Subject: Electric actuator for our 1 inch manual valves

We make brass valves for garden and park irrigation. Many owners want to run their old 1 inch manual valves from a timer without digging up the pipe. We need an electric valve actuator that screws in where the hand stem was. We expect to sell 20,000 a year.

The valve gives you a 1 1/2-12 UNF-2B bonnet thread, 12 mm deep, under a flat face 46 mm across. The seat lies 39.5 mm below that face, or up to 1 mm deeper once refaced. Its bore is 25 mm and its land 28 mm outside. Water comes up through it, and 25 mm is free below. The valve is rated at 150 psi (10.3 bar), and the actuator must hold the same. Fitters carry a 22 mm spanner.

Valve boxes are tight: at most 115 mm above the face, and it must screw in within a 120 mm circle. Please keep it to 0.9 kg.

Timers give 24 V AC, 60 Hz, and 21 V at the end of a long cable. A station can supply 0.75 A to start and 0.4 A to hold, for up to two hours at a time. Two leads of at least 300 mm, please. Without current the valve must shut, in 5 to 20 seconds so that the pipes don't bang.

Fully open, it must not throttle the seat. The owner should be able to set the flow with a screwdriver, from full to shut in no more than eight turns, and open the valve by hand in a power cut. The water is often from a canal and carries fine sand.

It should cost us no more than 32 dollars to make. We are a brass foundry with a machine shop. There is 30,000 dollars for all tooling, and assembly is by hand at one bench.

# The design

**What the seat and the timer ask**

At 10.3 bar the water pushes up on the 28 mm seat with 1.03 x 616 mm² = 634 N. A coil on 0.4 A at 24 V can't work directly against that, so the water must do the work and the coil only steer it.

For free flow, the opening round the seat must be at least the 25 mm bore's 491 mm². A lift of 7.5 mm gives π x 25 x 7.5 = 589 mm². A refaced seat may lie 1 mm deeper, so the plunger reaches 1.5 mm past the nominal seat. Its stroke is 9 mm.

**A chamber that outweighs the seat**

Inlet water is led into a chamber above the plunger. A piston could work there, but it needs a ring nearly 40 mm across rubbing on a sandy bore. A diaphragm rolls instead. It spans from a 32 mm support washer to a 47 mm bowl, so it acts at about 39.5 mm, on 1,225 mm². That is twice the seat's area and pushes with 1.26 kN.

The rubber is EPDM on a fabric ply that takes the tension, an estimated 7 N per mm still to be tested. Two hard stainless washers hold its centre, with a 1.2 mm spacer that limits the squeeze.

The main spring starts the plunger down when pressure is low. It is 1.3 mm stainless wire, 18.5 mm outside. With 4 active coils and 41 mm free length its rate is 1.2 N/mm: 11 N at 32 mm, 22 N at full lift.

**Refilling slowly through sandy water**

The refill opening must be small for a slow close. A plain hole of the same area would be only 0.8 mm across, with nothing to clean it. Instead, a fixed 2.37 mm rod stands in a 2.5 mm orifice in the hollow shaft. The gap is 0.065 mm a side, 0.50 mm² in all. The orifice is about 5 mm long and slides 7.5 mm along the rod at each full opening, so all of it is wiped.

**The pilot and where its water goes**

The pilot port is 1.4 mm, or 1.54 mm², three times the refill gap, so the chamber empties when it opens. Its 1.8 mm seat holds the armature with 1.03 x 2.54 = 2.6 N, and the armature spring adds about 0.6 N.

The exhaust crosses the joint through an O-ring, enters the bowl at its floor and runs down beside the shaft. A round shaft would need grooves. Hexagon bar, 11.1 mm across flats, slides on its corners in a 13 mm bore and leaves 26 mm² along its flats.

**Fitting the box**

The solenoid stands 50 mm above its socket floor. Laid outward from the 31 mm bowl radius it would reach 81 mm, against 60 allowed. On top of the flow stem it would make the unit over 150 mm high. So it stands beside the stem, 34 mm off the axis. The farthest corner of its yoke then swings at 54.3 mm.

**Setting the flow and opening by hand**

An M12 x 1.5 stem forms the plunger's upper stop and carries the rod. It screws in from inside the cover and has a 15 mm collar, so pressure can't blow it out. A knurled M8 x 1 screw with an O-ring under its head vents the chamber by hand. It leans out 40 degrees, clear of the stem's tower.

**Castings, bar and sheet**

Cut from bar, the body alone would start as about 2.5 kg of metal. Forging dies for two large pieces would take much of the tooling money. Body and cover are therefore sand cast in phosphor bronze, each cored to save metal, then machined on their fitting faces. The body's pattern parts through its axis and the cover's at the joint, with a small extra core under the cover's overhanging socket. Both have 1.2 degrees of draft.

Shaft, cup, stem and bleed screw are turned from C360 brass. The solenoid tube is 304 stainless, which carries little flux; armature and core stop are magnetic 430. The yoke is pressed from DC01 steel and zinc plated. Washers and spacer are blanked from stainless strip. Seat washer, armature tip and the two card gaskets are cut with steel-rule dies.

**Bought parts**

The coil is bought, potted, with its leads. So are the M6 x 16 stainless bolts, the brass M8 x 1 nuts and five O-rings. All the rings have a 1.5 mm cord. The solenoid tube comes finished too, with its core stop welded on and its copper shading ring brazed in, as neither can be done at an assembly bench.

**Putting it together at one bench**

1. Fit cup, O-ring, seat washer and nut to the shaft. The O-ring passes 20 degree lead-ins on the journal and in the cup. Slide on the main spring and push the shaft up through the body.
2. From above, add card gasket, washer, spacer, diaphragm, second washer and nut, with thread locker.
3. Press the rod into the stem, fit its O-ring and screw it into the cover from inside. Lay in the exhaust O-ring, feed the rod down the shaft and bolt the cover on.
4. Snap the tip into the armature, and slide armature spring and armature into the solenoid tube. Fit the bleed screw, then this solenoid with its O-ring. Add yoke and coil together, then the coil nut.
5. For packing, the mounting gasket slips over the coil and hangs on the solenoid.

**Check against the brief**

The model still lacks four changes named below: the lighter castings, locker on the seat nut, a captive bleed screw and a cover that fits one way only.

- Thread: met, 37.95 mm outside, cut to 2A.
- Seat: met. The washer reaches 1.5 mm past the nominal seat and 0.5 mm past a refaced one. That last margin is thin, so tightness there with a worn washer is to be tested. With the stem fully in, the rod reaches about 18 mm below the seat, of 25 free.
- Height: met, 103 mm of 115 above the face with the 1 mm gasket.
- Turning circle: met, 109 mm of 120.
- Spanner: met, with a cast hexagon of 21.2 mm for 22 mm jaws.
- Mass: missed, at an estimated 0.95 kg. The castings carry most of it. Before release they must lose at least 50 g, or 50 / 8.8 = 5.7 cm³ of bronze, and on top of that whatever the first units weigh over the estimate; where their walls can spare it has to be worked out, and it may cost strength at 10.3 bar.
- Pressure: to be tested. By size, the O-rings are squeezed 17 to 20 %. The cover's bolts share 1.03 x 2,642 mm² = 2.7 kN, or 34 MPa each. The plunger's 1.26 kN bears hardest where the shaft's slotted top meets the flow stem: 1,260 / 13.4 = 94 MPa.
- Current: met by the coil's rating, 14 VA or 0.58 A of 0.75 to start and 8 VA or 0.33 A of 0.4 to hold.
- Opening at 21 V: to be tested. The pull is an estimated 4.3 N on a hot coil at 20.4 V, against 3.2 N. Two-hour heating is also to be tested.
- Leads: met, 356 mm against 300.
- Shuts without current: by layout; to be tested with the closing time, estimated at 7 to 18 s.
- Free flow: enough by area, 589 against 491 mm², but not yet shown. The water must also hold the plunger up against the spring's 22 N; the pressure this costs has to be worked out and tested.
- Flow setting: met, 5 turns, or 5.7 on a refaced seat, of eight.
- Opening by hand: one turn lifts the bleed O-ring; to be tested.
- Sand: to be tested.
- Assembly at one bench: each step is done by hand, but whether the bench can build 20,000 a year has to be timed. The solenoid's braze and weld can't be done there, so tube, core stop and shading ring are bought in as one finished piece, and its price counts toward the 32 dollars.
- Cost and tooling: not costed. Cored castings, one O-ring cord, bar-turned parts and a bought coil serve them. Before release, all pieces and tools must be priced against 32 and 30,000 dollars.

Weak spots still open:

- The armature's 1 mm stroke is probably nearer 0.85 mm, as its tip sinks in less than the 0.2 mm allowed. That still opens 3.7 mm² round the 1.54 mm² port.
- The seat nut bears on only 9.1 mm², so it is tightened to just 2 N m. It could work loose and must get thread locker too.
- The bleed screw can be screwed right out and lost. The valve then can't shut, so the screw must be made captive.
- The bolts would let the cover go on half a turn round; only the exhaust boss shows the right way. One bolt must move to prevent it.
- The card gaskets need a long soak test.

design.py (build123d, millimetres) builds the pieces and their assembly, and ends with product, the parts list, where each made piece names the folder of its shop programs. Its other words: bodies: what moves as one, the first standing still; joins: how the copies of a body hold; joints: a tree, each at 0 in the pose drawn; holds_by: the pair that keeps a setting, or hand, or load; stops: copies that meet at the end of a range; springs: their two ends; cables: drawn only; order: each copy with the way it comes from, and how far; show: about six seconds of the product at work; stands: false if it is held, hung or bolted down; mounted: what a wall, door or bench holds; comes_out: pulls right out; slack: loose by nature, but captive; slings: cloth or cord fast to two bodies; part_of: the larger machine; in_place: wound, tied or threaded where it sits; yearly: how many are made in a year; spec: the ratings, loads, sizes and flows of such a product.

FILE: design.py
"""Solenoid-piloted diaphragm actuator for a 1 inch irrigation valve. Each piece is built with its axis along z."""
from functools import cache
from math import atan2, copysign, cos, radians, sin, tan

from build123d import *


# Body; z = 0 is the flange's seat face, and the product's levels count from there
MOUNT_D, MOUNT_PITCH, MOUNT_L = 37.95, 25.4 / 12, 10  # 1 1/2-12 UNF-2A, the host valve's bonnet thread
MOUNT_DEPTH, MOUNT_ROOT_W, FLANK, MOUNT_TURNS = 1.25, 0.4, 30, 4  # pitch diameter 36.59, in the middle of class 2A
MOUNT_RELIEF_D, MOUNT_RELIEF_L, MOUNT_CHAMFER = 35.2, 3.2, 1.5
FLANGE_D, FLANGE_T, FLANGE_CHAMFER, GASKET_STEP = 45, 2.5, 0.4, 0.7  # the step centres the gasket
RECESS_D, RECESS_FLOOR, SPRING_SEAT_D = 29, -1.5, 19.5
NECK_AF, NECK_FOOT, HEXAGON_TOP, NECK_TOP = 21.2, 5, 19, 22  # as cast, for a 22 mm or 7/8 inch spanner
BOWL_D, RIM_Z, JOINT_Z, CONE_D, CONE_Z = 62, 31, 40.5, 59.5, 30
BOLT_CIRCLE, LUG_ANGLE, LUG_R, LUG_BLEND = 70, 57, 6, 4
BOLT_D, BOLT_L, BOLT_AF, BOLT_HEAD_H, BOLT_CLEAR_D, BOLT_TURNS = 6, 16, 10, 4, 6.6, (0, 0, 35, 0)  # ISO 4017 M6 x 16
GUIDE_D = 13
CHAMBER_D, FLOOR_Z, FLOOR_R, LIP_R = 47, 31, 4, 1
REGISTER_D, REGISTER_H, REGISTER_PLAY = 58, 1.5, 0.1  # the cover's spigot centres the rod in the shaft
GROOVE_W, GROOVE_DEPTH = 4, 2.5  # under the spigot; takes the diaphragm's bead
DRAIN_X, DRAIN_L, DRAIN_W, DRAIN_DEPTH = 16, 8, 3, 1  # leads the exhaust under the support washer
PILOT_X, PILOT_BOSS_D, PILOT_BOSS_Z, PILOT_BOSS_R = 34, 15.5, 25.5, 3.5
EXHAUST_D, EXHAUST_Z, EXHAUST_SLOPE, EXHAUST_GLAND_D = 2.5, 29.5, 12, 6.5  # opens at the bowl's floor, out of the diaphragm's reach
DRAFT, EDGE_R, BLEND_R, STOCK = 1.2, 1, 2, 1.5  # the body's pattern parts on y = 0, the cover's at the joint
CORD, GLAND = 1.5, 1.2  # every O-ring's cord, and the gap that squeezes it

# Cover; z = 0 is the joint face
COVER_T, DOME_H, BOLT_BOSS_D, BOLT_SEAT_Z = 5.5, 14.5, 13, 6.5
TOWER_D, TOWER_TOP_D, TOWER_H, CEILING_Z, CEILING_D, ROOF_Z = 18, 14.5, 52, 11.5, 16, 4.5
SOCKET_D, SOCKET_UNDER, SOCKET_TOP, SOCKET_FLOOR = 28, 8.5, 22.5, 11.5
SOCKET_THREAD, FINE_PITCH, TAP_LEAD = 20, 1, 2.5  # the lead of a blind-hole tap in pitches
PORT_D, PORT_L, PILOT_SEAT_D, PILOT_SEAT_H = 1.4, 4, 1.8, 1.2  # 10.3 bar holds the armature on this seat with 2.6 N
PILOT_SEAT_FLANK = 30  # steep, so that the tip seals on the land alone
PASSAGE_D, INLET_X, INLET_SLOPE = 2, 29.3, 30  # drilled ways to and from the socket
BLEED_X, BLEED_Z, BLEED_TILT, BLEED_BOSS_D, BLEED_FOOT_D = -23, 15.5, 40, 15, 20
BLEED_FOOT_L, BLEED_GLAND_D, BLEED_HOLE_L = 24, 12, 16

# Plunger
STROKE = 9  # a host's seat 39.5 under its bonnet face takes 1.5 of it and leaves 7.5 of lift
SHAFT_AF, STUD_D, SHAFT_END = 25.4 * 7 / 16, 8, -47
STUD_RELIEF_D, STUD_CHAMFER, STUD_THREAD_L, STUD_CLEAR_D = 6.6, 0.8, 8, 8.2
JOURNAL_D, JOURNAL_RELIEF_L = 10, 1.2  # carries cup and seat washer; the seat nut tightens on its end
SHAFT_BORE_D, SHAFT_BORE_L, INTAKE_L, ORIFICE_D = 4.5, 57, 25, 2.5  # the two bores leave an orifice 5 long
INTAKE_D, INTAKE_MOUTH_D = 3.5, 4
SLOT_W = 1.5  # width and depth of every slot
CUP_D, CUP_RIM_D, CUP_Z, CUP_H, CUP_FLOOR_T = 32, 31.2, -32, 7, 4
CUP_SPIGOT_D, CUP_SPIGOT_H, CUP_HOLE_D, CUP_GLAND_L = 15.5, 1, 10.1, 3
JOURNAL_LEAD_L, CUP_LEAD_L, SEAT_LEAD_ANGLE, SEAT_LEAD_R = 0.9, 1.1, 20, 1  # the seat O-ring's lead-ins, ISO 3601-2
SEAT_D, SEAT_T, SEAT_SQUEEZE = 30, 6, 0.6
NUT_AF, NUT_H, COIL_NUT_H, NUT_COUNTERSINK = 13, 4, 6.8, 0.35  # M8 x 1, thin and full
SUPPORT_D, SUPPORT_T = 32, 2  # hard strip: each bears the 1.3 kN of the diaphragm
SPACER_D, SPACER_T = 13, 1.2  # lets the washers nip the diaphragm's web by 0.1
FIBRE_T, GASKET_BORE = 1, 38.5
SHAFT_GASKET_D, SHAFT_GASKET_T = 14.5, 0.5
DIAPHRAGM_D, WEB_T, WEB_GAP, STRETCH = 57.5, 1.3, 1.1, 0.1
DISH_D, FOLD_D, FOLD_R = 35, 45, 2.5  # the foot and the top of its wall
BEAD_W, BEAD_H, HUB_BEAD_H = 2.2, 3, 1.5  # its beads, squeezed 17 % at the rim and 20 % at the centre
PLY_D, PLY_T = 52.5, 0.4  # the fabric on its underside bears 7 N a mm at 10.3 bar
SPRING_D, SPRING_WIRE = 18.5, 1.3

# Flow stem and metering rod; z = 0 is the stem's foot
STEM_D, STEM_PLAY, STEM_L, COLLAR_D, COLLAR_T = 8, 0.08, 52, 15, 2
STEM_THREAD, STEM_PITCH, STEM_THREAD_TOP = 12, 1.5, 21  # the tower's crests clear the O-ring by 1 a side
STEM_RELIEF_D, STEM_RELIEF_L = 9.7, 3
STEM_GROOVE_Z, STEM_GROOVE_D, STEM_GROOVE_W, LEAD_IN_D, LEAD_IN_ANGLE = 38.5, 5.5, 2, 10, 30
ROD_D, ROD_L, ROD_CHAMFER = 2.37, 111, 0.3
ROD_HOLE_D, ROD_GRIP, ROD_PILOT, ROD_TIP_D, ROD_TAPER_L = 2.38, 10, 4.5, 2, 1  # it slips in on its pilot and is pressed to the hole's floor
ROD_KNURL_D, ROD_KNURL_L = 2.41, 3.5  # the knurl that grips, drawn as the band of its crests

# Bleed screw; z = 0 is the underside of its head
KNOB_D, KNOB_H, CHAMFER, KNOB_TURN = 13.5, 6, 0.5, 30
KNURL_TEETH, KNURL_ANGLE, KNURL_DEPTH = 30, 30, 0.3
BLEED_L, BLEED_NECK_L, BLEED_RELIEF_L, VENT_D, CROSS_D = 11, 1, 2, 2.5, 1.5

# Solenoid; z = 0 is the socket's floor. It pulls the seated armature with a mean 6.6 N at 24 V, and 4.3 N hot at 20.4 V, against 3.2 N of water and spring
TUBE_D, TUBE_BORE, TUBE_L, BASE_H = 11.6, 10, 36, 11.5
TUBE_AF, TUBE_HEXAGON_H = 17, 3.5  # tightened to 15 N m, the coil nut to 3
NOSE_D, SPIGOT_D, SPRING_ROOM_D, SPRING_ROOM_L = 18.6, 15.2, 13, 11
ARMATURE_D, ARMATURE_L, ARMATURE_COLLAR_D, ARMATURE_COLLAR_T, POLE_CHAMFER, PILOT_STROKE = 9.8, 29.5, 12, 1.5, 0.2, 1
TIP_D, TIP_T, TIP_SQUEEZE, TIP_POCKET_D = 5.5, 2, 0.2, 6  # the pocket leaves the rubber room to swell sideways, away from the seat
TIP_LIP_D, TIP_LIP_T = 4.2, 0.4  # keeps the tip in the armature
PILOT_SPRING_D, PILOT_SPRING_WIRE = 11.5, 0.6
STOP_RELIEF_L, STOP_PLAY, WELD_CHAMFER = 1.5, 0.04, 0.4
SHADING_D, SHADING_BORE, SHADING_T, SHADING_PLAY = 8, 5.5, 1.2, 0.1
COIL_D, COIL_H, COIL_BORE, COIL_PLAY, COIL_KEY, LEAD_BLOCK = 27, 24, 12, 0.3, 16, (8, 4, 8)
YOKE_T, YOKE_W, YOKE_BACK, YOKE_BEND_R = 1.5, 28, 18.5, 1.5  # with the coil it passes through the mounting gasket
YOKE_REACH, YOKE_CORNER_R, YOKE_HOLE_D, YOKE_GAP = 9, 5, 11.9, 0.5
LEAD_D, LEAD_CORE_D, LEAD_SPACING = 2.8, 1.3, 4

# Levels and places that follow from the sizes
CLAMP_Z = JOINT_Z - REGISTER_H
GROOVE_BORE = REGISTER_D - 2 * GROOVE_W
SHAFT_FOOT = CUP_Z + CUP_SPIGOT_H
SHAFT_SHOULDER = FLOOR_Z - SHAFT_GASKET_T
SEAT_Z = CUP_Z - CUP_FLOOR_T - SEAT_T
JOURNAL_Z = SEAT_Z + SEAT_SQUEEZE
SPACER_Z = FLOOR_Z + SUPPORT_T
WEB_Z = SPACER_Z + SPACER_T / 2
DISH_H = CLAMP_Z - WEB_GAP / 2 - WEB_Z
STEM_Z = JOINT_Z + CEILING_Z - COLLAR_T
SHAFT_TOP = STEM_Z - STROKE
STEM_TAPPED = CEILING_Z - COLLAR_T + STEM_THREAD_TOP + TAP_LEAD * STEM_PITCH
STEM_DRILLED = STEM_TAPPED + 1.5 * STEM_PITCH
LEAD_IN_Z = STEM_DRILLED + 0.3 * (STEM_THREAD - STEM_PITCH - LEAD_IN_D)
PILOT_SEAT_FOOT = PILOT_SEAT_D / 2 + PILOT_SEAT_H * tan(radians(PILOT_SEAT_FLANK))
SOCKET_TAPPED = SOCKET_FLOOR + PILOT_SEAT_H + 1.5 * FINE_PITCH
NOSE_L = SOCKET_TAPPED - SOCKET_FLOOR + TAP_LEAD * FINE_PITCH
ARMATURE_Z = PILOT_SEAT_H - TIP_SQUEEZE - TIP_LIP_T
POLE_Z = ARMATURE_Z + ARMATURE_L + PILOT_STROKE
PILOT_SPRING_Z = ARMATURE_Z + ARMATURE_COLLAR_T
YOKE_Z = BASE_H + TUBE_HEXAGON_H + YOKE_GAP
YOKE_H = COIL_H + COIL_PLAY + 2 * YOKE_T
STOP_SPIGOT_L = TUBE_L - POLE_Z
STOP_HEAD_L = YOKE_Z + YOKE_H - YOKE_T - TUBE_L
STOP_THREAD_L = COIL_NUT_H + CHAMFER
BOLT_X, BOLT_Y = BOLT_CIRCLE / 2 * cos(radians(LUG_ANGLE)), BOLT_CIRCLE / 2 * sin(radians(LUG_ANGLE))
BOLTS = [(BOLT_X, BOLT_Y), (-BOLT_X, BOLT_Y), (-BOLT_X, -BOLT_Y), (BOLT_X, -BOLT_Y)]
BLEED_FACE = Pos(BLEED_X, 0, BLEED_Z) * Rot(0, -BLEED_TILT, 0)
EXHAUST_AXIS = Pos(PILOT_X, 0, EXHAUST_Z) * Rot(0, EXHAUST_SLOPE - 90, 0)
INLET_AXIS = Pos(INLET_X, 0, SOCKET_FLOOR) * Rot(0, -90 - INLET_SLOPE, 0)
UP = (Align.CENTER, Align.CENTER, Align.MIN)
DOWN = (Align.CENTER, Align.CENTER, Align.MAX)


def section(*corners):
    """A half section in the YZ plane, from corners (r, z) or (r, z, fillet radius)."""
    with BuildSketch() as sketch:
        Polygon(*[corner[:2] for corner in corners], align=None)
        for r, z, radius in (corner for corner in corners if len(corner) == 3):
            fillet(sketch.vertices().sort_by_distance((r, z, 0))[0], radius)
    return Plane.YZ * sketch.sketch


def ring(outer, inner, height):
    with BuildPart() as part:
        with BuildSketch():
            Circle(outer / 2)
            Circle(inner / 2, mode=Mode.SUBTRACT)
        extrude(amount=height)
    return part.part


def lug_outline():
    """The joint's outline: the bowl and four lugs, each with one flank along the pattern's pull."""
    with BuildSketch() as outline:
        with Locations(*[Pos(*BOLTS[0]) * Rot(0, 0, heading) for heading in (LUG_ANGLE, 90 + DRAFT)]):
            Circle(LUG_R)
            Rectangle(3 * LUG_R, 2 * LUG_R, align=(Align.MAX, Align.CENTER))
        mirror(about=Plane.YZ)
        mirror(about=Plane.XZ)
        with Locations(Rot(0, 0, LUG_ANGLE)):
            Circle(BOWL_D / 2)
        fillet([v for v in outline.vertices() if Vector(v).length < BOWL_D / 2 + 0.01], LUG_BLEND)
    return outline.sketch


def boss_outline(length):
    """The boss that carries the exhaust across the joint, with its web toward the axis."""
    with BuildSketch() as outline:
        with Locations((PILOT_X - length / 2, 0)):
            SlotCenterToCenter(length, PILOT_BOSS_D)
    return outline.sketch


def drafted_pad(outline, face_z, joint_z, edge_r=EDGE_R):
    """A cast pad from the joint's stock to a face with round edges; both lean in from the parting."""
    lean = copysign(BOWL_D * tan(radians(DRAFT)), face_z - joint_z)
    with BuildPart() as pad:
        extrude(section((0, face_z), (BOWL_D, face_z - lean), (BOWL_D, joint_z + lean), (0, joint_z), (-BOWL_D, joint_z + lean), (-BOWL_D, face_z - lean)), BOWL_D, both=True)
        extrude(outline, 2 * JOINT_Z, both=True, mode=Mode.INTERSECT)
        fillet([e for e in pad.edges() if abs(e.center().Z - face_z) < 1 and abs(e.center().Y) > 0.01], edge_r)
    return pad.part


def round_boss(d, foot, top):
    """An upright cast boss, d across at its top, with draft."""
    with BuildPart() as boss:
        revolve(section((0, foot), (d / 2 + (top - foot) * tan(radians(DRAFT)), foot), (d / 2, top, EDGE_R), (0, top)), Axis.Z)
    return boss.part


@cache
def body_casting():
    """The body's outside as cast, with its machining stock."""
    end, mount, flange, neck = -MOUNT_L - STOCK, MOUNT_D / 2 + STOCK, FLANGE_D / 2, NECK_AF / 2 - 0.5
    with BuildPart() as casting:
        revolve(section((0, end - 1), (mount, end), (mount, -STOCK - 0.2), (flange, -STOCK), (flange, FLANGE_T, EDGE_R), (neck, NECK_FOOT, 3),
                        (neck, NECK_TOP, 6), (CONE_D / 2, CONE_Z, EDGE_R), (CONE_D / 2, RIM_Z + 2), (0, RIM_Z + 2)), Axis.Z)
        add(hexagon(NECK_AF, HEXAGON_TOP))
        add(drafted_pad(lug_outline(), RIM_Z, JOINT_Z + STOCK + 0.7))
        add(drafted_pad(boss_outline(PILOT_X / 2), PILOT_BOSS_Z, JOINT_Z + STOCK + 0.3, PILOT_BOSS_R))
    return casting.part


def body_core(prints):
    """The sand core that forms the recess, the shaft's bore and the bowl."""
    top, end, bore, bowl = JOINT_Z + prints, -MOUNT_L - prints, GUIDE_D / 2 - STOCK, CHAMBER_D / 2 - STOCK
    with BuildPart() as core:
        revolve(section((0, end - 1), (RECESS_D / 2, end), (RECESS_D / 2, RECESS_FLOOR - 0.5, 2), (bore, RECESS_FLOOR), (bore, FLOOR_Z - 8, 3),
                        (SUPPORT_D / 2 - 3, FLOOR_Z - 3.5, 1), (SUPPORT_D / 2 - 2, FLOOR_Z + STOCK, 1), (bowl, FLOOR_Z + STOCK + 0.5, 3), (bowl, top), (0, top + 1)), Axis.Z)
    return core.part


def mount_groove():
    """One turn of the mounting thread's groove."""
    root, out = MOUNT_D / 2 - MOUNT_DEPTH, MOUNT_D / 2 + 0.1
    narrow = MOUNT_ROOT_W / 2
    wide = narrow + (out - root) * tan(radians(FLANK))
    with BuildPart() as groove:
        with BuildLine() as path:
            Helix(MOUNT_PITCH, MOUNT_PITCH, root)
        with BuildSketch(Plane.XZ):
            Polygon((root, -narrow), (out, -wide), (out, wide), (root, narrow), align=None)
        sweep(path=path.line, is_frenet=True)
    return groove.part


def make_body():
    end, mount, relief, lip = -MOUNT_L, MOUNT_D / 2, MOUNT_RELIEF_D / 2, CLAMP_Z - WEB_GAP
    flange, c = FLANGE_D / 2, FLANGE_CHAMFER
    with BuildPart() as body:
        add(body_casting())
        add(body_core(5), mode=Mode.SUBTRACT)
        split(bisect_by=Plane.XY.offset(JOINT_Z), keep=Keep.BOTTOM)
        # Mounting thread, its relief, the gasket's step and the flange's seat face
        revolve(section((0, end - 5), (0, end), (mount - MOUNT_CHAMFER, end), (mount, end + MOUNT_CHAMFER), (mount, -MOUNT_RELIEF_L), (relief, -MOUNT_RELIEF_L),
                        (relief, -GASKET_STEP), (mount, -GASKET_STEP), (mount, 0), (flange - c, 0), (flange + c, 2 * c), (flange + c, end - 5)), Axis.Z, mode=Mode.SUBTRACT)
        groove = mount_groove()
        for turn in range(MOUNT_TURNS):
            add(Pos(0, 0, end + (turn - 0.25) * MOUNT_PITCH) * groove, mode=Mode.SUBTRACT)
        # Spring seat, shaft guide, bowl, the lip that grips the diaphragm, and the cover's register
        revolve(section((0, end), (SPRING_SEAT_D / 2, end), (SPRING_SEAT_D / 2, 0), (GUIDE_D / 2, 0), (GUIDE_D / 2, FLOOR_Z), (CHAMBER_D / 2, FLOOR_Z, FLOOR_R),
                        (CHAMBER_D / 2, lip, LIP_R), (GROOVE_BORE / 2, lip), (GROOVE_BORE / 2, CLAMP_Z - GROOVE_DEPTH), (REGISTER_D / 2, CLAMP_Z - GROOVE_DEPTH),
                        (REGISTER_D / 2, JOINT_Z), (0, JOINT_Z)), Axis.Z, mode=Mode.SUBTRACT)
        with BuildSketch(Pos(DRAIN_X, 0, FLOOR_Z)):
            SlotCenterToCenter(DRAIN_L, DRAIN_W)
        extrude(amount=DRAIN_DEPTH, both=True, mode=Mode.SUBTRACT)
        with Locations(*[(x, y, JOINT_Z) for x, y in BOLTS]):
            Hole(BOLT_D / 2)
        # Exhaust: down the boss, then under the groove into the bowl
        with Locations((PILOT_X, 0, JOINT_Z)):
            CounterBoreHole(EXHAUST_D / 2, EXHAUST_GLAND_D / 2, GLAND, JOINT_Z - EXHAUST_Z + 1)
        with Locations(EXHAUST_AXIS):
            Cylinder(PASSAGE_D / 2, PILOT_X / 2, align=UP, mode=Mode.SUBTRACT)
    return body.part


@cache
def cover_casting():
    """The cover's outside as cast, with its machining stock."""
    tower, under = TOWER_D / 2, REGISTER_H + STOCK
    with BuildPart() as casting:
        extrude(lug_outline().moved(Pos(0, 0, -under)), COVER_T + under, dir=(0, 0, 1), taper=DRAFT)
        fillet(casting.faces().sort_by(Axis.Z)[-1].edges(), EDGE_R)
        revolve(section((0, COVER_T - 1), (BOWL_D / 2 - 4, COVER_T - 1), (tower + 0.3, DOME_H, 3), (tower - 0.2, STEM_DRILLED),
                        (TOWER_TOP_D / 2, TOWER_H + STOCK), (0, TOWER_H + STOCK)), Axis.Z)
        with Locations(*BOLTS):
            add(round_boss(BOLT_BOSS_D, -under, BOLT_SEAT_Z + STOCK))
        # The socket overhangs the exhaust boss, whose web walls the inlet in
        extrude(boss_outline(PILOT_X / 2).moved(Pos(0, 0, -under)), SOCKET_FLOOR + REGISTER_H, taper=DRAFT)
        with Locations((PILOT_X, 0)):
            add(round_boss(SOCKET_D, SOCKET_UNDER, SOCKET_TOP + STOCK))
        # The bleed boss rises from an oval foot to a slanted face
        with BuildSketch(Plane.XY.offset(COVER_T - 1)):
            with Locations((BLEED_FOOT_L / 2 - BOWL_D / 2 + 1.8, 0)):
                Ellipse(BLEED_FOOT_L / 2, BLEED_FOOT_D / 2)
        with BuildSketch(Pos(0, 0, STOCK) * BLEED_FACE):
            Circle(BLEED_BOSS_D / 2)
        loft()
        fillet(casting.edges(Select.NEW), BLEND_R)
    return casting.part


def cover_core(prints):
    """The sand core that forms the pressure chamber."""
    mouth, ceiling = CHAMBER_D / 2 - STOCK, CEILING_Z - STOCK
    with BuildPart() as core:
        revolve(section((0, -prints), (mouth - 1, -prints), (mouth, -REGISTER_H - STOCK), (mouth - 0.5, ROOF_Z - 1, 3), (CEILING_D / 2 + 1, ceiling, 3), (0, ceiling)), Axis.Z)
    return core.part

def make_cover():
    seat, spigot, mouth = PILOT_SEAT_D / 2, (REGISTER_D - REGISTER_PLAY) / 2, CHAMBER_D / 2
    with BuildPart() as cover:
        add(cover_casting())
        add(cover_core(5), mode=Mode.SUBTRACT)
        # Joint face, the spigot that clamps the diaphragm, and the smooth mouth that backs it when the chamber is bled
        revolve(section((0, ROOF_Z), (mouth, ROOF_Z, FLOOR_R), (mouth, -REGISTER_H, LIP_R), (spigot, -REGISTER_H), (spigot, 0), (BOWL_D, 0), (BOWL_D, -5), (0, -5)), Axis.Z, mode=Mode.SUBTRACT)
        split(bisect_by=Plane.XY.offset(TOWER_H), keep=Keep.BOTTOM)
        with Locations(*[(x, y, BOLT_SEAT_Z) for x, y in BOLTS]):
            Cylinder(BOLT_BOSS_D / 2 + 1.5, DOME_H, align=UP, mode=Mode.SUBTRACT)
            Hole(BOLT_CLEAR_D / 2)
        # Tower: the stem's stop face, its thread with room for the tap, and the O-ring's lead-in and bore
        tap_drill, lead_in = (STEM_THREAD - STEM_PITCH) / 2, (LEAD_IN_D - STEM_D) / 2 / tan(radians(LEAD_IN_ANGLE))
        revolve(section((0, 0), (CEILING_D / 2, 0), (CEILING_D / 2, CEILING_Z), (STEM_THREAD / 2, CEILING_Z), (STEM_THREAD / 2, STEM_TAPPED), (tap_drill, STEM_TAPPED), (tap_drill, STEM_DRILLED),
                        (LEAD_IN_D / 2, LEAD_IN_Z), (STEM_D / 2, LEAD_IN_Z + lead_in), (STEM_D / 2, TOWER_H), (0, TOWER_H)), Axis.Z, mode=Mode.SUBTRACT)
        # Solenoid socket round the raised pilot seat, with its port and its inlet
        socket, tap_drill, tapped = SOCKET_THREAD / 2, (SOCKET_THREAD - FINE_PITCH) / 2, SOCKET_TAPPED
        revolve(Pos(PILOT_X, 0, 0) * section((0, 0), (PORT_D / 2, 0), (PORT_D / 2, SOCKET_FLOOR + PILOT_SEAT_H), (seat, SOCKET_FLOOR + PILOT_SEAT_H), (PILOT_SEAT_FOOT, SOCKET_FLOOR),
                                             (tap_drill, SOCKET_FLOOR), (tap_drill, tapped), (socket, tapped), (socket, SOCKET_TOP), (SOCKET_D / 2 + 1, SOCKET_TOP),
                                             (SOCKET_D / 2 + 1, SOCKET_TOP + 5), (0, SOCKET_TOP + 5)), Axis((PILOT_X, 0, 0), (0, 0, 1)), mode=Mode.SUBTRACT)
        with Locations((PILOT_X, 0, 0)):
            Cylinder(PASSAGE_D / 2, SOCKET_FLOOR + PILOT_SEAT_H - PORT_L, align=UP, mode=Mode.SUBTRACT)
        with Locations(INLET_AXIS * Pos(0, 0, -PASSAGE_D)):
            Cylinder(PASSAGE_D / 2, CHAMBER_D / 2, align=UP, mode=Mode.SUBTRACT)
        with Locations(BLEED_FACE):
            Cylinder(BLEED_FOOT_D / 2, 5, align=UP, mode=Mode.SUBTRACT)
            CounterBoreHole(STUD_D / 2, BLEED_GLAND_D / 2, GLAND, BLEED_HOLE_L)
    return cover.part


def dish(low, high, outer_d):
    """A layer between two heights over the diaphragm's middle surface, as it lies with the plunger out; z = 0 is its clamped centre."""
    hole, foot, fold = (SPACER_D - STRETCH) / 2, DISH_D / 2, FOLD_D / 2
    lean = tan(atan2(DISH_H, fold - foot) / 2)
    under, over = ([(hole, z), (foot - lean * z, z, FOLD_R - z), (fold - lean * z, DISH_H + z, FOLD_R + z), (outer_d / 2, DISH_H + z)] for z in (low, high))
    with BuildPart() as layer:
        revolve(section(*under, *reversed(over)), Axis.Z)
    return layer.part


def make_diaphragm_ply():
    return dish(-WEB_T / 2, PLY_T - WEB_T / 2, PLY_D)


def make_diaphragm():
    """Moulded onto its ply; the rim's bead hooks behind the body's lip."""
    half, hole, hook = WEB_T / 2, (SPACER_D - STRETCH) / 2, (GROOVE_BORE - STRETCH) / 2
    foot, hub = DISH_H + half - BEAD_H, HUB_BEAD_H - half
    with BuildPart() as diaphragm:
        add(dish(-half, half, DIAPHRAGM_D))
        revolve(section((hook, DISH_H), (hook, foot, 1), (hook + BEAD_W, foot, 1), (hook + BEAD_W, DISH_H)), Axis.Z)
        revolve(section((hole, 0), (hole + BEAD_W, 0), (hole + BEAD_W, half), (hole + BEAD_W - 1, hub), (hole, hub)), Axis.Z)
        add(make_diaphragm_ply(), mode=Mode.SUBTRACT)
    return diaphragm.part


def make_support_washer():
    return ring(SUPPORT_D, STUD_CLEAR_D, SUPPORT_T)


def make_spacer():
    return ring(SPACER_D, STUD_CLEAR_D, SPACER_T)


def make_shaft_gasket():
    return ring(SHAFT_GASKET_D, STUD_D, SHAFT_GASKET_T)


def make_mounting_gasket():
    return ring(FLANGE_D, GASKET_BORE, FIBRE_T)


def make_seat_washer():
    return ring(SEAT_D, JOURNAL_D, SEAT_T)


def make_shaft():
    """Water from the diaphragm's underside runs off along the flats."""
    stud, c, relief, journal = STUD_D / 2, STUD_CHAMFER, STUD_RELIEF_D / 2, JOURNAL_D / 2
    nose = journal - JOURNAL_LEAD_L * tan(radians(SEAT_LEAD_ANGLE))
    with BuildPart() as shaft:
        with BuildSketch(Plane.XY.offset(SHAFT_FOOT)):
            RegularPolygon(SHAFT_AF / 2, 6, major_radius=False)
        extrude(amount=SHAFT_SHOULDER - SHAFT_FOOT)
        revolve(section((0, SHAFT_END), (stud - c, SHAFT_END), (stud, SHAFT_END + c), (stud, JOURNAL_Z - JOURNAL_RELIEF_L), (relief, JOURNAL_Z - JOURNAL_RELIEF_L), (relief, JOURNAL_Z),
                        (nose, JOURNAL_Z), (journal, JOURNAL_Z + JOURNAL_LEAD_L, SEAT_LEAD_R), (journal, SHAFT_SHOULDER), (stud, SHAFT_SHOULDER),
                        (stud, SHAFT_TOP - c), (stud - c, SHAFT_TOP), (0, SHAFT_TOP)), Axis.Z)
        # A wide bore from each end, and the short metering orifice between them
        bore, orifice, intake, mouth = SHAFT_BORE_D / 2, ORIFICE_D / 2, INTAKE_D / 2, INTAKE_MOUTH_D / 2
        low, high = SHAFT_END + INTAKE_L, SHAFT_TOP - SHAFT_BORE_L
        revolve(section((0, SHAFT_END), (mouth, SHAFT_END), (intake, SHAFT_END + mouth - intake), (intake, low), (orifice, low + 0.6 * (intake - orifice)),
                        (orifice, high - 0.6 * (bore - orifice)), (bore, high), (bore, SHAFT_TOP), (0, SHAFT_TOP)), Axis.Z, mode=Mode.SUBTRACT)
        with Locations((0, 0, SHAFT_TOP)):  # keeps the bore open against the flow stem
            Box(SHAFT_AF, SLOT_W, SLOT_W, align=DOWN, mode=Mode.SUBTRACT)
    return shaft.part


def make_seat_cup():
    """z = 0 is the face that the spring bears on."""
    hole, gland, floor = CUP_HOLE_D / 2, JOURNAL_D / 2 + GLAND, -CUP_FLOOR_T
    mouth = gland + CUP_LEAD_L * tan(radians(SEAT_LEAD_ANGLE))
    with BuildPart() as cup:
        revolve(section((hole, CUP_SPIGOT_H), (CUP_SPIGOT_D / 2, CUP_SPIGOT_H), (CUP_SPIGOT_D / 2, 0), (CUP_D / 2 - CHAMFER, 0), (CUP_D / 2, -CHAMFER), (CUP_D / 2, floor),
                        (CUP_RIM_D / 2, -CUP_H), (SEAT_D / 2, -CUP_H), (SEAT_D / 2, floor), (mouth, floor), (gland, floor + CUP_LEAD_L, SEAT_LEAD_R),
                        (gland, floor + CUP_GLAND_L), (hole, floor + CUP_GLAND_L)), Axis.Z)
    return cup.part


def make_flow_stem():
    plain, thread, groove, foot = (STEM_D - STEM_PLAY) / 2, STEM_THREAD / 2, STEM_GROOVE_D / 2, COLLAR_T + STEM_RELIEF_L
    relief = STEM_RELIEF_D / 2
    with BuildPart() as stem:
        revolve(section((0, 0), (COLLAR_D / 2, 0), (COLLAR_D / 2, COLLAR_T), (relief, COLLAR_T), (relief, foot), (thread, foot), (thread, STEM_THREAD_TOP - thread + relief),
                        (relief, STEM_THREAD_TOP), (plain, STEM_THREAD_TOP), (plain, STEM_GROOVE_Z), (groove, STEM_GROOVE_Z), (groove, STEM_GROOVE_Z + STEM_GROOVE_W),
                        (plain, STEM_GROOVE_Z + STEM_GROOVE_W), (plain, STEM_L - CHAMFER), (plain - CHAMFER, STEM_L), (0, STEM_L)), Axis.Z)
        Cylinder(ROD_HOLE_D / 2, ROD_GRIP, align=UP, mode=Mode.SUBTRACT)
        with Locations((0, 0, STEM_L)):
            Box(STEM_THREAD, SLOT_W, SLOT_W, align=DOWN, mode=Mode.SUBTRACT)
    return stem.part


def make_metering_rod():
    with BuildPart() as rod:
        revolve(section((0, 0), (ROD_TIP_D / 2, 0), (ROD_D / 2, -ROD_TAPER_L), (ROD_D / 2, -ROD_L), (0, -ROD_L)), Axis.Z)
        with Locations((0, 0, -ROD_PILOT)):
            Cylinder(ROD_KNURL_D / 2, ROD_KNURL_L, align=DOWN)
        chamfer(rod.edges().filter_by(GeomType.CIRCLE).sort_by(Axis.Z)[0], ROD_CHAMFER)
    return rod.part


def make_bleed_screw():
    knob, stud, relief, c = KNOB_D / 2, STUD_D / 2, STUD_RELIEF_D / 2, STUD_CHAMFER
    with BuildPart() as screw:
        revolve(section((0, KNOB_H), (knob - CHAMFER, KNOB_H), (knob, KNOB_H - CHAMFER), (knob, 0), (stud, 0), (stud, -BLEED_NECK_L), (relief, -BLEED_NECK_L),
                        (relief, -BLEED_NECK_L - BLEED_RELIEF_L), (stud, -BLEED_NECK_L - BLEED_RELIEF_L), (stud, c - BLEED_L), (stud - c, -BLEED_L), (0, -BLEED_L)), Axis.Z)
        for hand in (1, -1):  # diamond knurl
            with PolarLocations(knob - KNURL_DEPTH, KNURL_TEETH):
                with Locations(Pos(0, 0, KNOB_H / 2) * Rot(hand * KNURL_ANGLE, 0, 0) * Rot(0, 0, -45)):
                    Box(2 * KNURL_DEPTH, 2 * KNURL_DEPTH, 1.5 * KNOB_H, align=(Align.MIN, Align.MIN, Align.CENTER), mode=Mode.SUBTRACT)
        with Locations((0, 0, -BLEED_NECK_L)):
            Cylinder(VENT_D / 2, BLEED_L, align=DOWN, mode=Mode.SUBTRACT)
        with Locations(Pos(0, 0, -BLEED_NECK_L - BLEED_RELIEF_L / 2) * Rot(90, 0, 0)):
            Hole(CROSS_D / 2)
        with Locations((0, 0, KNOB_H)):
            Box(2 * KNOB_D, SLOT_W, SLOT_W, align=DOWN, mode=Mode.SUBTRACT)
    return screw.part


def make_solenoid_tube():
    """Bought finished, with the core stop welded on and the shading ring brazed in."""
    base, nose, room, bore = SOCKET_THREAD / 2, NOSE_D / 2, SPRING_ROOM_D / 2, TUBE_BORE / 2
    with BuildPart() as tube:
        revolve(section((room, 0), (SPIGOT_D / 2, 0), (SPIGOT_D / 2, GLAND), (nose, GLAND), (nose, NOSE_L), (base, NOSE_L + base - nose), (base, BASE_H), (TUBE_D / 2, BASE_H),
                        (TUBE_D / 2, TUBE_L - WELD_CHAMFER), (TUBE_D / 2 - WELD_CHAMFER, TUBE_L), (bore, TUBE_L), (bore, SPRING_ROOM_L), (room, SPRING_ROOM_L)), Axis.Z)
        with BuildSketch(Plane.XY.offset(BASE_H)):
            RegularPolygon(TUBE_AF / 2, 6, major_radius=False)
            Circle(nose, mode=Mode.INTERSECT)
            Circle(bore, mode=Mode.SUBTRACT)
        extrude(amount=TUBE_HEXAGON_H)
        add(Pos(0, 0, POLE_Z) * make_core_stop())
        add(Pos(0, 0, POLE_Z + SHADING_PLAY) * make_shading_ring())
    return tube.part


def make_core_stop():
    """z = 0 is the pole face. The coil nut clamps the yoke on its shoulder, so the weld bears none of that; its slot runs the tube in."""
    spigot, stud, head, c = (TUBE_BORE - STOP_PLAY) / 2, STUD_D / 2, STOP_SPIGOT_L + STOP_HEAD_L, STUD_CHAMFER
    top = head + STOP_RELIEF_L + STOP_THREAD_L
    with BuildPart() as stop:
        revolve(section((0, 0), (spigot, 0), (spigot, STOP_SPIGOT_L), (TUBE_D / 2 - WELD_CHAMFER, STOP_SPIGOT_L), (TUBE_D / 2, STOP_SPIGOT_L + WELD_CHAMFER),
                        (TUBE_D / 2, head), (STUD_RELIEF_D / 2, head), (STUD_RELIEF_D / 2, head + STOP_RELIEF_L), (stud, head + STOP_RELIEF_L),
                        (stud, top - c), (stud - c, top), (0, top)), Axis.Z)
        add(ring(SHADING_D + SHADING_PLAY, SHADING_BORE - SHADING_PLAY, SHADING_T + SHADING_PLAY), mode=Mode.SUBTRACT)
        with Locations((0, 0, top)):
            Box(TUBE_D, SLOT_W, SLOT_W, align=DOWN, mode=Mode.SUBTRACT)
    return stop.part


def make_shading_ring():
    """Sunk in the pole, whose faces close on the armature: on AC the holding force never falls under 3 N, against 0.8 N of spring."""
    return ring(SHADING_D, SHADING_BORE, SHADING_T)


def make_armature():
    core, collar, pocket, lip, floor = ARMATURE_D / 2, ARMATURE_COLLAR_D / 2, TIP_POCKET_D / 2, TIP_LIP_D / 2, TIP_LIP_T + TIP_T
    with BuildPart() as armature:
        revolve(section((0, floor), (pocket, floor), (pocket, TIP_LIP_T), (lip, TIP_LIP_T), (lip, 0), (collar, 0), (collar, ARMATURE_COLLAR_T),
                        (core, ARMATURE_COLLAR_T), (core, ARMATURE_L - POLE_CHAMFER), (core - POLE_CHAMFER, ARMATURE_L), (0, ARMATURE_L)), Axis.Z)
    return armature.part


def make_armature_tip():
    with BuildPart() as tip:
        Cylinder(TIP_D / 2, TIP_T, align=UP)
    return tip.part


def make_yoke():
    """A U of strip that closes the magnetic path round the coil; its back is at +x, and it hangs by its upper leg."""
    with BuildPart() as yoke:
        with BuildSketch(Plane.XZ):
            Polygon((-YOKE_REACH, 0), (YOKE_BACK, 0), (YOKE_BACK, YOKE_H), (-YOKE_REACH, YOKE_H), align=None)
            fillet(vertices().group_by(Axis.X)[-1], YOKE_BEND_R + YOKE_T)
            with Locations((YOKE_BACK - YOKE_T, YOKE_H / 2)):
                RectangleRounded(2 * COIL_D, COIL_H + COIL_PLAY, YOKE_BEND_R, align=(Align.MAX, Align.CENTER), mode=Mode.SUBTRACT)
        extrude(amount=YOKE_W / 2, both=True)
        fillet(yoke.edges().filter_by(Axis.Z).group_by(Axis.X)[0], YOKE_CORNER_R)
        Hole(STUD_CLEAR_D / 2)
        Cylinder(YOKE_HOLE_D / 2, YOKE_T, align=UP, mode=Mode.SUBTRACT)
    return yoke.part


def make_coil():
    with BuildPart() as coil:
        Cylinder(COIL_D / 2, COIL_H, align=UP)
        with Locations((0, COIL_D / 2, COIL_H - LEAD_BLOCK[2])):
            Box(*LEAD_BLOCK)
        with Locations((0, 0, COIL_H / 2)):  # lies against the yoke's back, so that the coil can't turn
            Box(YOKE_BACK - YOKE_T, COIL_KEY, COIL_KEY, align=(Align.MIN, Align.CENTER, Align.CENTER))
        Hole(COIL_BORE / 2)
    return coil.part


def hexagon(af, height):
    """A nut's or a bolt head's hexagon, chamfered at both faces."""
    with BuildPart() as part:
        with BuildSketch():
            RegularPolygon(af / 2, 6, major_radius=False)
        extrude(amount=height)
        revolve(section((0, 0), (af / 2 - 0.1, 0), (0.6 * af, 0.06 * af), (0.6 * af, height - 0.06 * af), (af / 2 - 0.1, height), (0, height)), Axis.Z, mode=Mode.INTERSECT)
    return part.part


def make_nut(height=NUT_H):
    with BuildPart() as nut:
        add(hexagon(NUT_AF, height))
        Hole(STUD_D / 2)
        chamfer(nut.edges(Select.LAST).filter_by(GeomType.CIRCLE), NUT_COUNTERSINK)
    return nut.part


def make_cover_bolt():
    with BuildPart() as bolt:
        Cylinder(BOLT_D / 2, BOLT_L, align=DOWN)
        chamfer(bolt.edges().sort_by(Axis.Z)[0], CHAMFER)
        add(hexagon(BOLT_AF, BOLT_HEAD_H))
    return bolt.part


def make_o_ring(bore):
    with BuildPart() as o_ring:
        Torus((bore + CORD) / 2, CORD / 2)
    return o_ring.part


def make_main_spring():
    """Each spring is drawn as the tube that its coils fill."""
    return ring(SPRING_D, SPRING_D - 2 * SPRING_WIRE, -CUP_Z)


def make_armature_spring():
    return ring(PILOT_SPRING_D, PILOT_SPRING_D - 2 * PILOT_SPRING_WIRE, SPRING_ROOM_L - PILOT_SPRING_Z)


AXIS_HEIGHT = 59
BODY = Pos(0, 0, AXIS_HEIGHT) * Rot(0, LUG_ANGLE, 0) * Rot(-90, 0, 0)
COVER = BODY * Pos(0, 0, JOINT_Z)
STEM = BODY * Pos(0, 0, STEM_Z)
BLEED = COVER * BLEED_FACE * Rot(0, 0, KNOB_TURN)
SOLENOID = COVER * Pos(PILOT_X, 0, SOCKET_FLOOR)
COIL = SOLENOID * Pos(0, 0, YOKE_Z)
GASKET = SOLENOID * Pos(0, 0, YOKE_Z - 2) * Rot(0, 0, -4) * Pos((GASKET_BORE - NOSE_D) / 2, 0, 0)  # it hangs on the solenoid until it is fitted

if __name__ == "__main__":
    support_washer, nut, bolt = make_support_washer(), make_nut(), make_cover_bolt()
    assembly = Compound(children=[
        BODY * make_body(),  # Body-1
        COVER * make_cover(),  # Cover-1
        *[COVER * Pos(x, y, BOLT_SEAT_Z) * Rot(0, 0, turn) * bolt for (x, y), turn in zip(BOLTS, BOLT_TURNS)],  # Cover bolt
        BODY * make_shaft(),  # Shaft-1
        BODY * Pos(0, 0, CUP_Z) * make_seat_cup(),  # Seat cup-1
        BODY * Pos(0, 0, CUP_Z - CUP_FLOOR_T + (CUP_LEAD_L + CUP_GLAND_L) / 2) * make_o_ring(JOURNAL_D),  # Seat O-ring-1
        BODY * Pos(0, 0, SEAT_Z) * make_seat_washer(),  # Seat washer-1
        BODY * Pos(0, 0, JOURNAL_Z - NUT_H) * Rot(0, 0, 30 - LUG_ANGLE) * nut,  # Nut-1
        BODY * Pos(0, 0, CUP_Z) * make_main_spring(),  # Main spring-1
        BODY * Pos(0, 0, SHAFT_SHOULDER) * make_shaft_gasket(),  # Shaft gasket-1
        *[BODY * Pos(0, 0, z) * support_washer for z in (FLOOR_Z, SPACER_Z + SPACER_T)],  # Support washer
        BODY * Pos(0, 0, SPACER_Z) * make_spacer(),  # Spacer-1
        BODY * Pos(0, 0, WEB_Z) * make_diaphragm(),  # Diaphragm-1
        BODY * Pos(0, 0, WEB_Z) * make_diaphragm_ply(),  # Diaphragm ply-1
        BODY * Pos(0, 0, SPACER_Z + SPACER_T + SUPPORT_T) * nut,  # Nut-2
        COVER * Pos(PILOT_X, 0, -GLAND / 2) * make_o_ring(3),  # Exhaust O-ring-1
        STEM * make_flow_stem(),  # Flow stem-1
        STEM * Pos(0, 0, STEM_GROOVE_Z + STEM_GROOVE_W / 2) * make_o_ring(STEM_GROOVE_D),  # Stem O-ring-1
        STEM * Pos(0, 0, ROD_GRIP) * make_metering_rod(),  # Metering rod-1
        BLEED * make_bleed_screw(),  # Bleed screw-1
        BLEED * Pos(0, 0, -GLAND / 2) * make_o_ring(STUD_D),  # Bleed O-ring-1
        SOLENOID * Pos(0, 0, GLAND / 2) * make_o_ring(16),  # Solenoid O-ring-1
        SOLENOID * make_solenoid_tube(),  # Solenoid tube-1
        SOLENOID * Pos(0, 0, ARMATURE_Z) * make_armature(),  # Armature-1
        SOLENOID * Pos(0, 0, ARMATURE_Z + TIP_LIP_T) * make_armature_tip(),  # Armature tip-1
        SOLENOID * Pos(0, 0, PILOT_SPRING_Z) * make_armature_spring(),  # Armature spring-1
        COIL * make_yoke(),  # Yoke-1
        COIL * Pos(0, 0, YOKE_T) * make_coil(),  # Coil-1
        COIL * Pos(0, 0, YOKE_H) * make_nut(COIL_NUT_H),  # Coil nut-1
        GASKET * make_mounting_gasket(),  # Mounting gasket-1
    ])


def at(place, x=0, y=0, z=0):
    return list((place * Pos(x, y, z)).position)


def lead(side, *bends):
    """A lead from the coil, with its half stripped end and the slug of insulation left on it."""
    start = at(COIL, side * LEAD_SPACING / 2, COIL_D / 2 + LEAD_BLOCK[1] / 2, YOKE_T + COIL_H - LEAD_BLOCK[2])
    out = list(Vector(at(COIL, y=1)) - Vector(at(COIL)))
    run = [["frame", start, out]] + [["frame", [x, LEAD_Y, z], [cos(radians(a)), 0, sin(radians(a))]] for x, z, a in bends]
    return [{"d": LEAD_D, "finish": "black plastic", "through": run[:-2]}, {"d": LEAD_CORE_D, "finish": "tin", "through": run[-3:-1]},
            {"d": LEAD_D, "finish": "black plastic", "through": run[-2:]}]


def thread(d, pitch, start, end, male=True):
    return {"male": male, "d": d, "pitch": pitch, "from": list(start), "to": list(end)}


def made(folder, material, finish, *threads):
    return {"folder": folder, "material": material, "finish": finish, **({"threads": list(threads)} if threads else {})}


def o_ring(bore):
    return {"bought": f"ORING {bore}x{CORD}", "material": "rubber EPDM"}


LEAD_Y = 80
OVER_YOKE = 5.6  # the middle of the smallest circle round yoke and coil
OUT, IN = [0, 1, 0], [0, -1, 0]  # along the axis: toward the cover, toward the seat
BLEED_WAY = list(Vector(at(BLEED, z=1)) - Vector(at(BLEED)))
STEM_TRAVEL = 360 * STROKE / STEM_PITCH
BRASS, BRONZE, STEEL, RUBBER, FIBRE = "brass", "bronze", "stainless steel", "black rubber", "#9c3526 plastic"

product = {
    "name": "Irrigation valve actuator, 1 inch",
    "yearly": 20000,
    "part_of": "irrigation valve",
    "stands": False,
    "mounted": ["Body-1"],
    "pieces": {
        "Body": made("body", "phosphor bronze", BRONZE),
        "Cover": made("cover", "phosphor bronze", BRONZE, thread(STEM_THREAD, STEM_PITCH, (0, 0, CEILING_Z), (0, 0, STEM_TAPPED), False),
                      thread(SOCKET_THREAD, FINE_PITCH, (PILOT_X, 0, SOCKET_TOP), (PILOT_X, 0, SOCKET_TAPPED), False),
                      thread(STUD_D, FINE_PITCH, at(BLEED_FACE), at(BLEED_FACE, z=-BLEED_HOLE_L), False)),
        "Shaft": made("shaft", "brass C360", BRASS),
        "Seat cup": made("seat_cup", "brass C360", BRASS),
        "Seat washer": made("seat_washer", "rubber EPDM", RUBBER),
        "Shaft gasket": made("shaft_gasket", "card", FIBRE),
        "Mounting gasket": made("mounting_gasket", "card", FIBRE),
        "Support washer": made("support_washer", "stainless spring steel 301", STEEL),
        "Spacer": made("spacer", "stainless steel 304", STEEL),
        "Diaphragm": made("diaphragm", "rubber EPDM", RUBBER),
        "Diaphragm ply": made("diaphragm_ply", "fabric", RUBBER),  # woven polyester, skim coated with EPDM
        "Flow stem": made("flow_stem", "brass C360", BRASS, thread(STEM_THREAD, STEM_PITCH, (0, 0, COLLAR_T + STEM_RELIEF_L), (0, 0, STEM_THREAD_TOP))),
        "Metering rod": made("metering_rod", "stainless steel 304", STEEL),
        "Bleed screw": made("bleed_screw", "brass C360", BRASS, thread(STUD_D, FINE_PITCH, (0, 0, -BLEED_NECK_L - BLEED_RELIEF_L), (0, 0, -BLEED_L))),
        "Solenoid tube": {"bought": f"solenoid tube M{SOCKET_THREAD}x{FINE_PITCH}, stainless steel 304, with welded 430 core stop and brazed copper shading ring", "material": "stainless steel 304", "finish": STEEL, "grams": 33,
                          "threads": [thread(SOCKET_THREAD, FINE_PITCH, (0, 0, NOSE_L), (0, 0, BASE_H)),
                                      thread(STUD_D, FINE_PITCH, (0, 0, TUBE_L + STOP_HEAD_L + STOP_RELIEF_L), (0, 0, TUBE_L + STOP_HEAD_L + STOP_RELIEF_L + STOP_THREAD_L))]},
        "Armature": made("armature", "stainless steel 430", STEEL),
        "Armature tip": made("armature_tip", "rubber EPDM", RUBBER),
        "Yoke": made("yoke", "steel DC01", "zinc steel"),
        "Main spring": made("main_spring", "stainless steel 304", STEEL),
        "Armature spring": made("armature_spring", "stainless steel 304", STEEL),
        "Coil": {"bought": "potted solenoid coil 24 V AC 60 Hz, 14 VA inrush, 8 VA holding, with two leads", "finish": "black plastic", "material": "copper", "grams": 45},  # copper on a bobbin, in epoxy
        "Cover bolt": {"bought": f"ISO4017 M{BOLT_D}x{BOLT_L}", "material": "stainless steel 304", "finish": STEEL},
        "Nut": {"bought": f"ISO4035 M{STUD_D}x{FINE_PITCH}", "material": "brass", "finish": BRASS},  # ISO 8675 at this pitch
        "Coil nut": {"bought": f"ISO4032 M{STUD_D}x{FINE_PITCH}", "material": "brass", "finish": BRASS},  # ISO 8673 at this pitch
        "Seat O-ring": o_ring(JOURNAL_D),
        "Bleed O-ring": o_ring(STUD_D),
        "Stem O-ring": o_ring(STEM_GROOVE_D),
        "Exhaust O-ring": o_ring(3),
        "Solenoid O-ring": o_ring(16),
    },
    "bodies": {
        "frame": ["Body-1", "Cover-1"],
        "plunger": ["Shaft-1", "Seat cup-1", "Seat O-ring-1", "Seat washer-1", "Nut-1", "Shaft gasket-1", "Support washer-1", "Spacer-1", "Diaphragm-1", "Diaphragm ply-1", "Support washer-2", "Nut-2"],
        "stem": ["Flow stem-1", "Stem O-ring-1", "Metering rod-1"],
        "armature": ["Armature-1", "Armature tip-1"],
        "bleed screw": ["Bleed screw-1", "Bleed O-ring-1"],
        "loose gasket": ["Mounting gasket-1"],
    },
    "joins": [
        ["Metering rod-1", "Flow stem-1", "press"],  # on its knurl, pushed home in a sleeve that keeps it straight
        ["Armature tip-1", "Armature-1", "snap"],  # squeezed through the lip, it springs out behind it
        ["Diaphragm-1", "Spacer-1", "press"],  # stretched over the spacer; the washers clamp its web and bead
        ["Diaphragm-1", "Diaphragm ply-1", "overmould"],
        ["Nut-2", "Shaft-1", "glue"],  # medium thread locker, which also seals the thread
    ],
    "joints": [
        {"name": "lift", "type": "slide", "on": "frame", "moves": "plunger", "at": at(BODY), "axis": OUT, "range": [0, STROKE]},
        {"name": "pilot", "type": "slide", "on": "frame", "moves": "armature", "at": at(SOLENOID), "axis": OUT, "range": [0, PILOT_STROKE]},
        {"name": "flow", "type": "screw", "on": "frame", "moves": "stem", "at": at(STEM), "axis": IN, "pitch": STEM_PITCH, "range": [0, STEM_TRAVEL],
         "holds_by": ["Stem O-ring-1", "Cover-1"]},
        {"name": "bleed", "type": "screw", "on": "frame", "moves": "bleed screw", "at": at(BLEED), "axis": BLEED_WAY, "pitch": FINE_PITCH, "range": [0, 360 * BLEED_L / FINE_PITCH],
         "comes_out": True, "holds_by": ["Bleed O-ring-1", "Cover-1"]},
        # The gasket hangs behind the yoke; centred on it, it slips off over coil and leads
        {"name": "dangle", "type": "hinge", "on": "frame", "moves": "loose gasket", "at": at(SOLENOID, z=YOKE_Z - 1.5), "axis": OUT, "slack": True},
    ],
    "stops": [
        {"joint": "lift", "at": 0, "between": ["Support washer-1", "Body-1"]},  # off the valve; on it, the host's seat ends the stroke first
        {"joint": "lift", "at": STROKE, "between": ["Shaft-1", "Flow stem-1"]},
        {"joint": "pilot", "at": 0, "between": ["Armature tip-1", "Cover-1"]},
        {"joint": "pilot", "at": PILOT_STROKE, "between": ["Armature-1", "Solenoid tube-1"]},
        {"joint": "flow", "at": 0, "between": ["Flow stem-1", "Cover-1"]},
        {"joint": "flow", "at": STEM_TRAVEL, "between": ["Flow stem-1", "Shaft-1"]},
        {"joint": "bleed", "at": 0, "between": ["Bleed screw-1", "Cover-1"]},
    ],
    "slings": [["Diaphragm-1", "frame", "plunger"], ["Diaphragm ply-1", "frame", "plunger"]],  # the rim stays clamped in the castings and only the wall rolls; nothing slides
    "springs": [
        {"copy": "Main spring-1", "from": ["plunger", at(BODY, z=CUP_Z)], "to": ["frame", at(BODY)]},
        {"copy": "Armature spring-1", "from": ["armature", at(SOLENOID, z=PILOT_SPRING_Z)], "to": ["frame", at(SOLENOID, z=SPRING_ROOM_L)]},
    ],
    "cables": [  # each lead is 356 long; its slack behind the body is left out
        *lead(1, (-22, 12, 175), (-40, 12.5, 175), (-52.5, 25, 90), (-44, 37, 35), (-22, 57, 60), (-10, 75.5, 50), (3, 85.5, 25), (5.5, 86, 5), (18, 86, 0)),
        *lead(-1, (-20, 17, 170), (-39, 18.5, 180), (-43, 24, 70), (-20, 49, 65), (-8.5, 74, 35), (5, 80.5, 22), (11, 82, 5), (28.5, 76.5, -32)),
    ],
    "spec": {
        "volts": 24,
        "watts": 5,
        "size": [None, 153, None],
        "mates": [["Body-1", "1 1/2-12 UNF"]],
        "loads": [{"in": "Cover-1", "bar": 10.3}, {"joint": "lift", "newtons": 1300}],
        "flows": [  # the pilot's exhaust and the bleed; the main flow and its seat are the host valve's
            {"of": "water", "bar": 10.3, "in": at(BODY, x=12, z=JOINT_Z + 2), "out": at(BODY, x=12, z=-5), "open": {"pilot": PILOT_STROKE}, "shut": {"pilot": 0}, "bore": PORT_D},
            {"of": "water", "bar": 10.3, "in": at(BODY, x=12, z=JOINT_Z + 2), "out": at(BLEED, x=BLEED_GLAND_D / 2 - 0.2, z=-0.2), "open": {"bleed": 720}, "shut": {"bleed": 0}, "bore": 1},
        ],
    },
    "order": [
        {"put": ["Body-1"]},
        {"group": "plunger", "steps": [
            {"put": ["Shaft-1"]},
            {"put": ["Seat cup-1"], "from": IN, "travel": 20},
            {"put": ["Seat O-ring-1"], "from": IN, "travel": 20},
            {"put": ["Seat washer-1"], "from": IN, "travel": 15},
            {"put": ["Nut-1"], "from": IN, "travel": 10},
            {"put": ["Main spring-1"], "from": OUT, "travel": 80}]},
        {"put": ["@plunger"], "from": IN, "travel": 60},
        {"put": ["Shaft gasket-1"], "from": OUT, "travel": 15},
        {"put": ["Support washer-1"], "from": OUT, "travel": 15},
        {"put": ["Spacer-1"], "from": OUT, "travel": 15},
        {"group": "diaphragm", "steps": [{"put": ["Diaphragm ply-1"]}, {"put": ["Diaphragm-1"], "in_place": "poured"}]},
        {"put": ["@diaphragm"], "from": OUT, "travel": 15},
        {"put": ["Support washer-2"], "from": OUT, "travel": 15},
        {"put": ["Nut-2"], "from": OUT, "travel": 15},
        {"put": ["Exhaust O-ring-1"], "from": OUT, "travel": 10},
        {"group": "cover", "steps": [
            {"put": ["Cover-1"]},
            {"group": "stem", "steps": [
                {"put": ["Flow stem-1"]},
                {"put": ["Metering rod-1"], "from": IN, "travel": 15},
                {"put": ["Stem O-ring-1"], "from": OUT, "travel": 25}]},
            {"put": ["@stem"], "from": IN, "travel": 70}]},
        {"put": ["@cover"], "from": OUT, "travel": 100},
        {"put": [f"Cover bolt-{n}" for n in (1, 2, 3, 4)], "from": OUT, "travel": 25},
        {"group": "bleed screw", "steps": [{"put": ["Bleed screw-1"]}, {"put": ["Bleed O-ring-1"], "from": [-v for v in BLEED_WAY], "travel": 15}]},
        {"put": ["@bleed screw"], "from": BLEED_WAY, "travel": 20},
        {"put": ["Solenoid O-ring-1"], "from": OUT, "travel": 15},
        {"group": "solenoid", "steps": [
            {"put": ["Solenoid tube-1"]},
            {"put": ["Armature spring-1"], "from": IN, "travel": 15},
            {"group": "armature", "steps": [{"put": ["Armature-1"]}, {"put": ["Armature tip-1"], "from": IN, "travel": 5}]},
            {"put": ["@armature"], "from": IN, "travel": 35}]},
        {"put": ["@solenoid"], "from": OUT, "travel": 20},
        {"group": "coil", "steps": [{"put": ["Yoke-1"]}, {"put": ["Coil-1"], "from": list(Vector(at(COIL, -1)) - Vector(at(COIL))), "travel": 35}]},
        {"put": ["@coil"], "from": OUT, "travel": 40},
        {"put": ["Coil nut-1"], "from": OUT, "travel": 12},
        {"put": ["Mounting gasket-1"], "path": [list(Vector(at(COIL, OVER_YOKE)) - Vector(at(GASKET, z=2))), [0, 45, 0]]},
    ],
    "show": [
        {"move": {"pilot": PILOT_STROKE}, "seconds": 0.3},
        {"move": {"lift": STROKE}, "seconds": 1},
        {"move": {"pilot": 0}, "seconds": 0.3},
        {"move": {"lift": 0}, "seconds": 1.2},
        {"move": {"flow": 720}, "seconds": 0.8},
        {"move": {"bleed": 720}, "seconds": 0.6},
        {"move": {"lift": STROKE - 2 * STEM_PITCH}, "seconds": 0.7},
        {"move": {"bleed": 0}, "seconds": 0.5},
        {"move": {"lift": 0}, "seconds": 0.7},
    ],
}
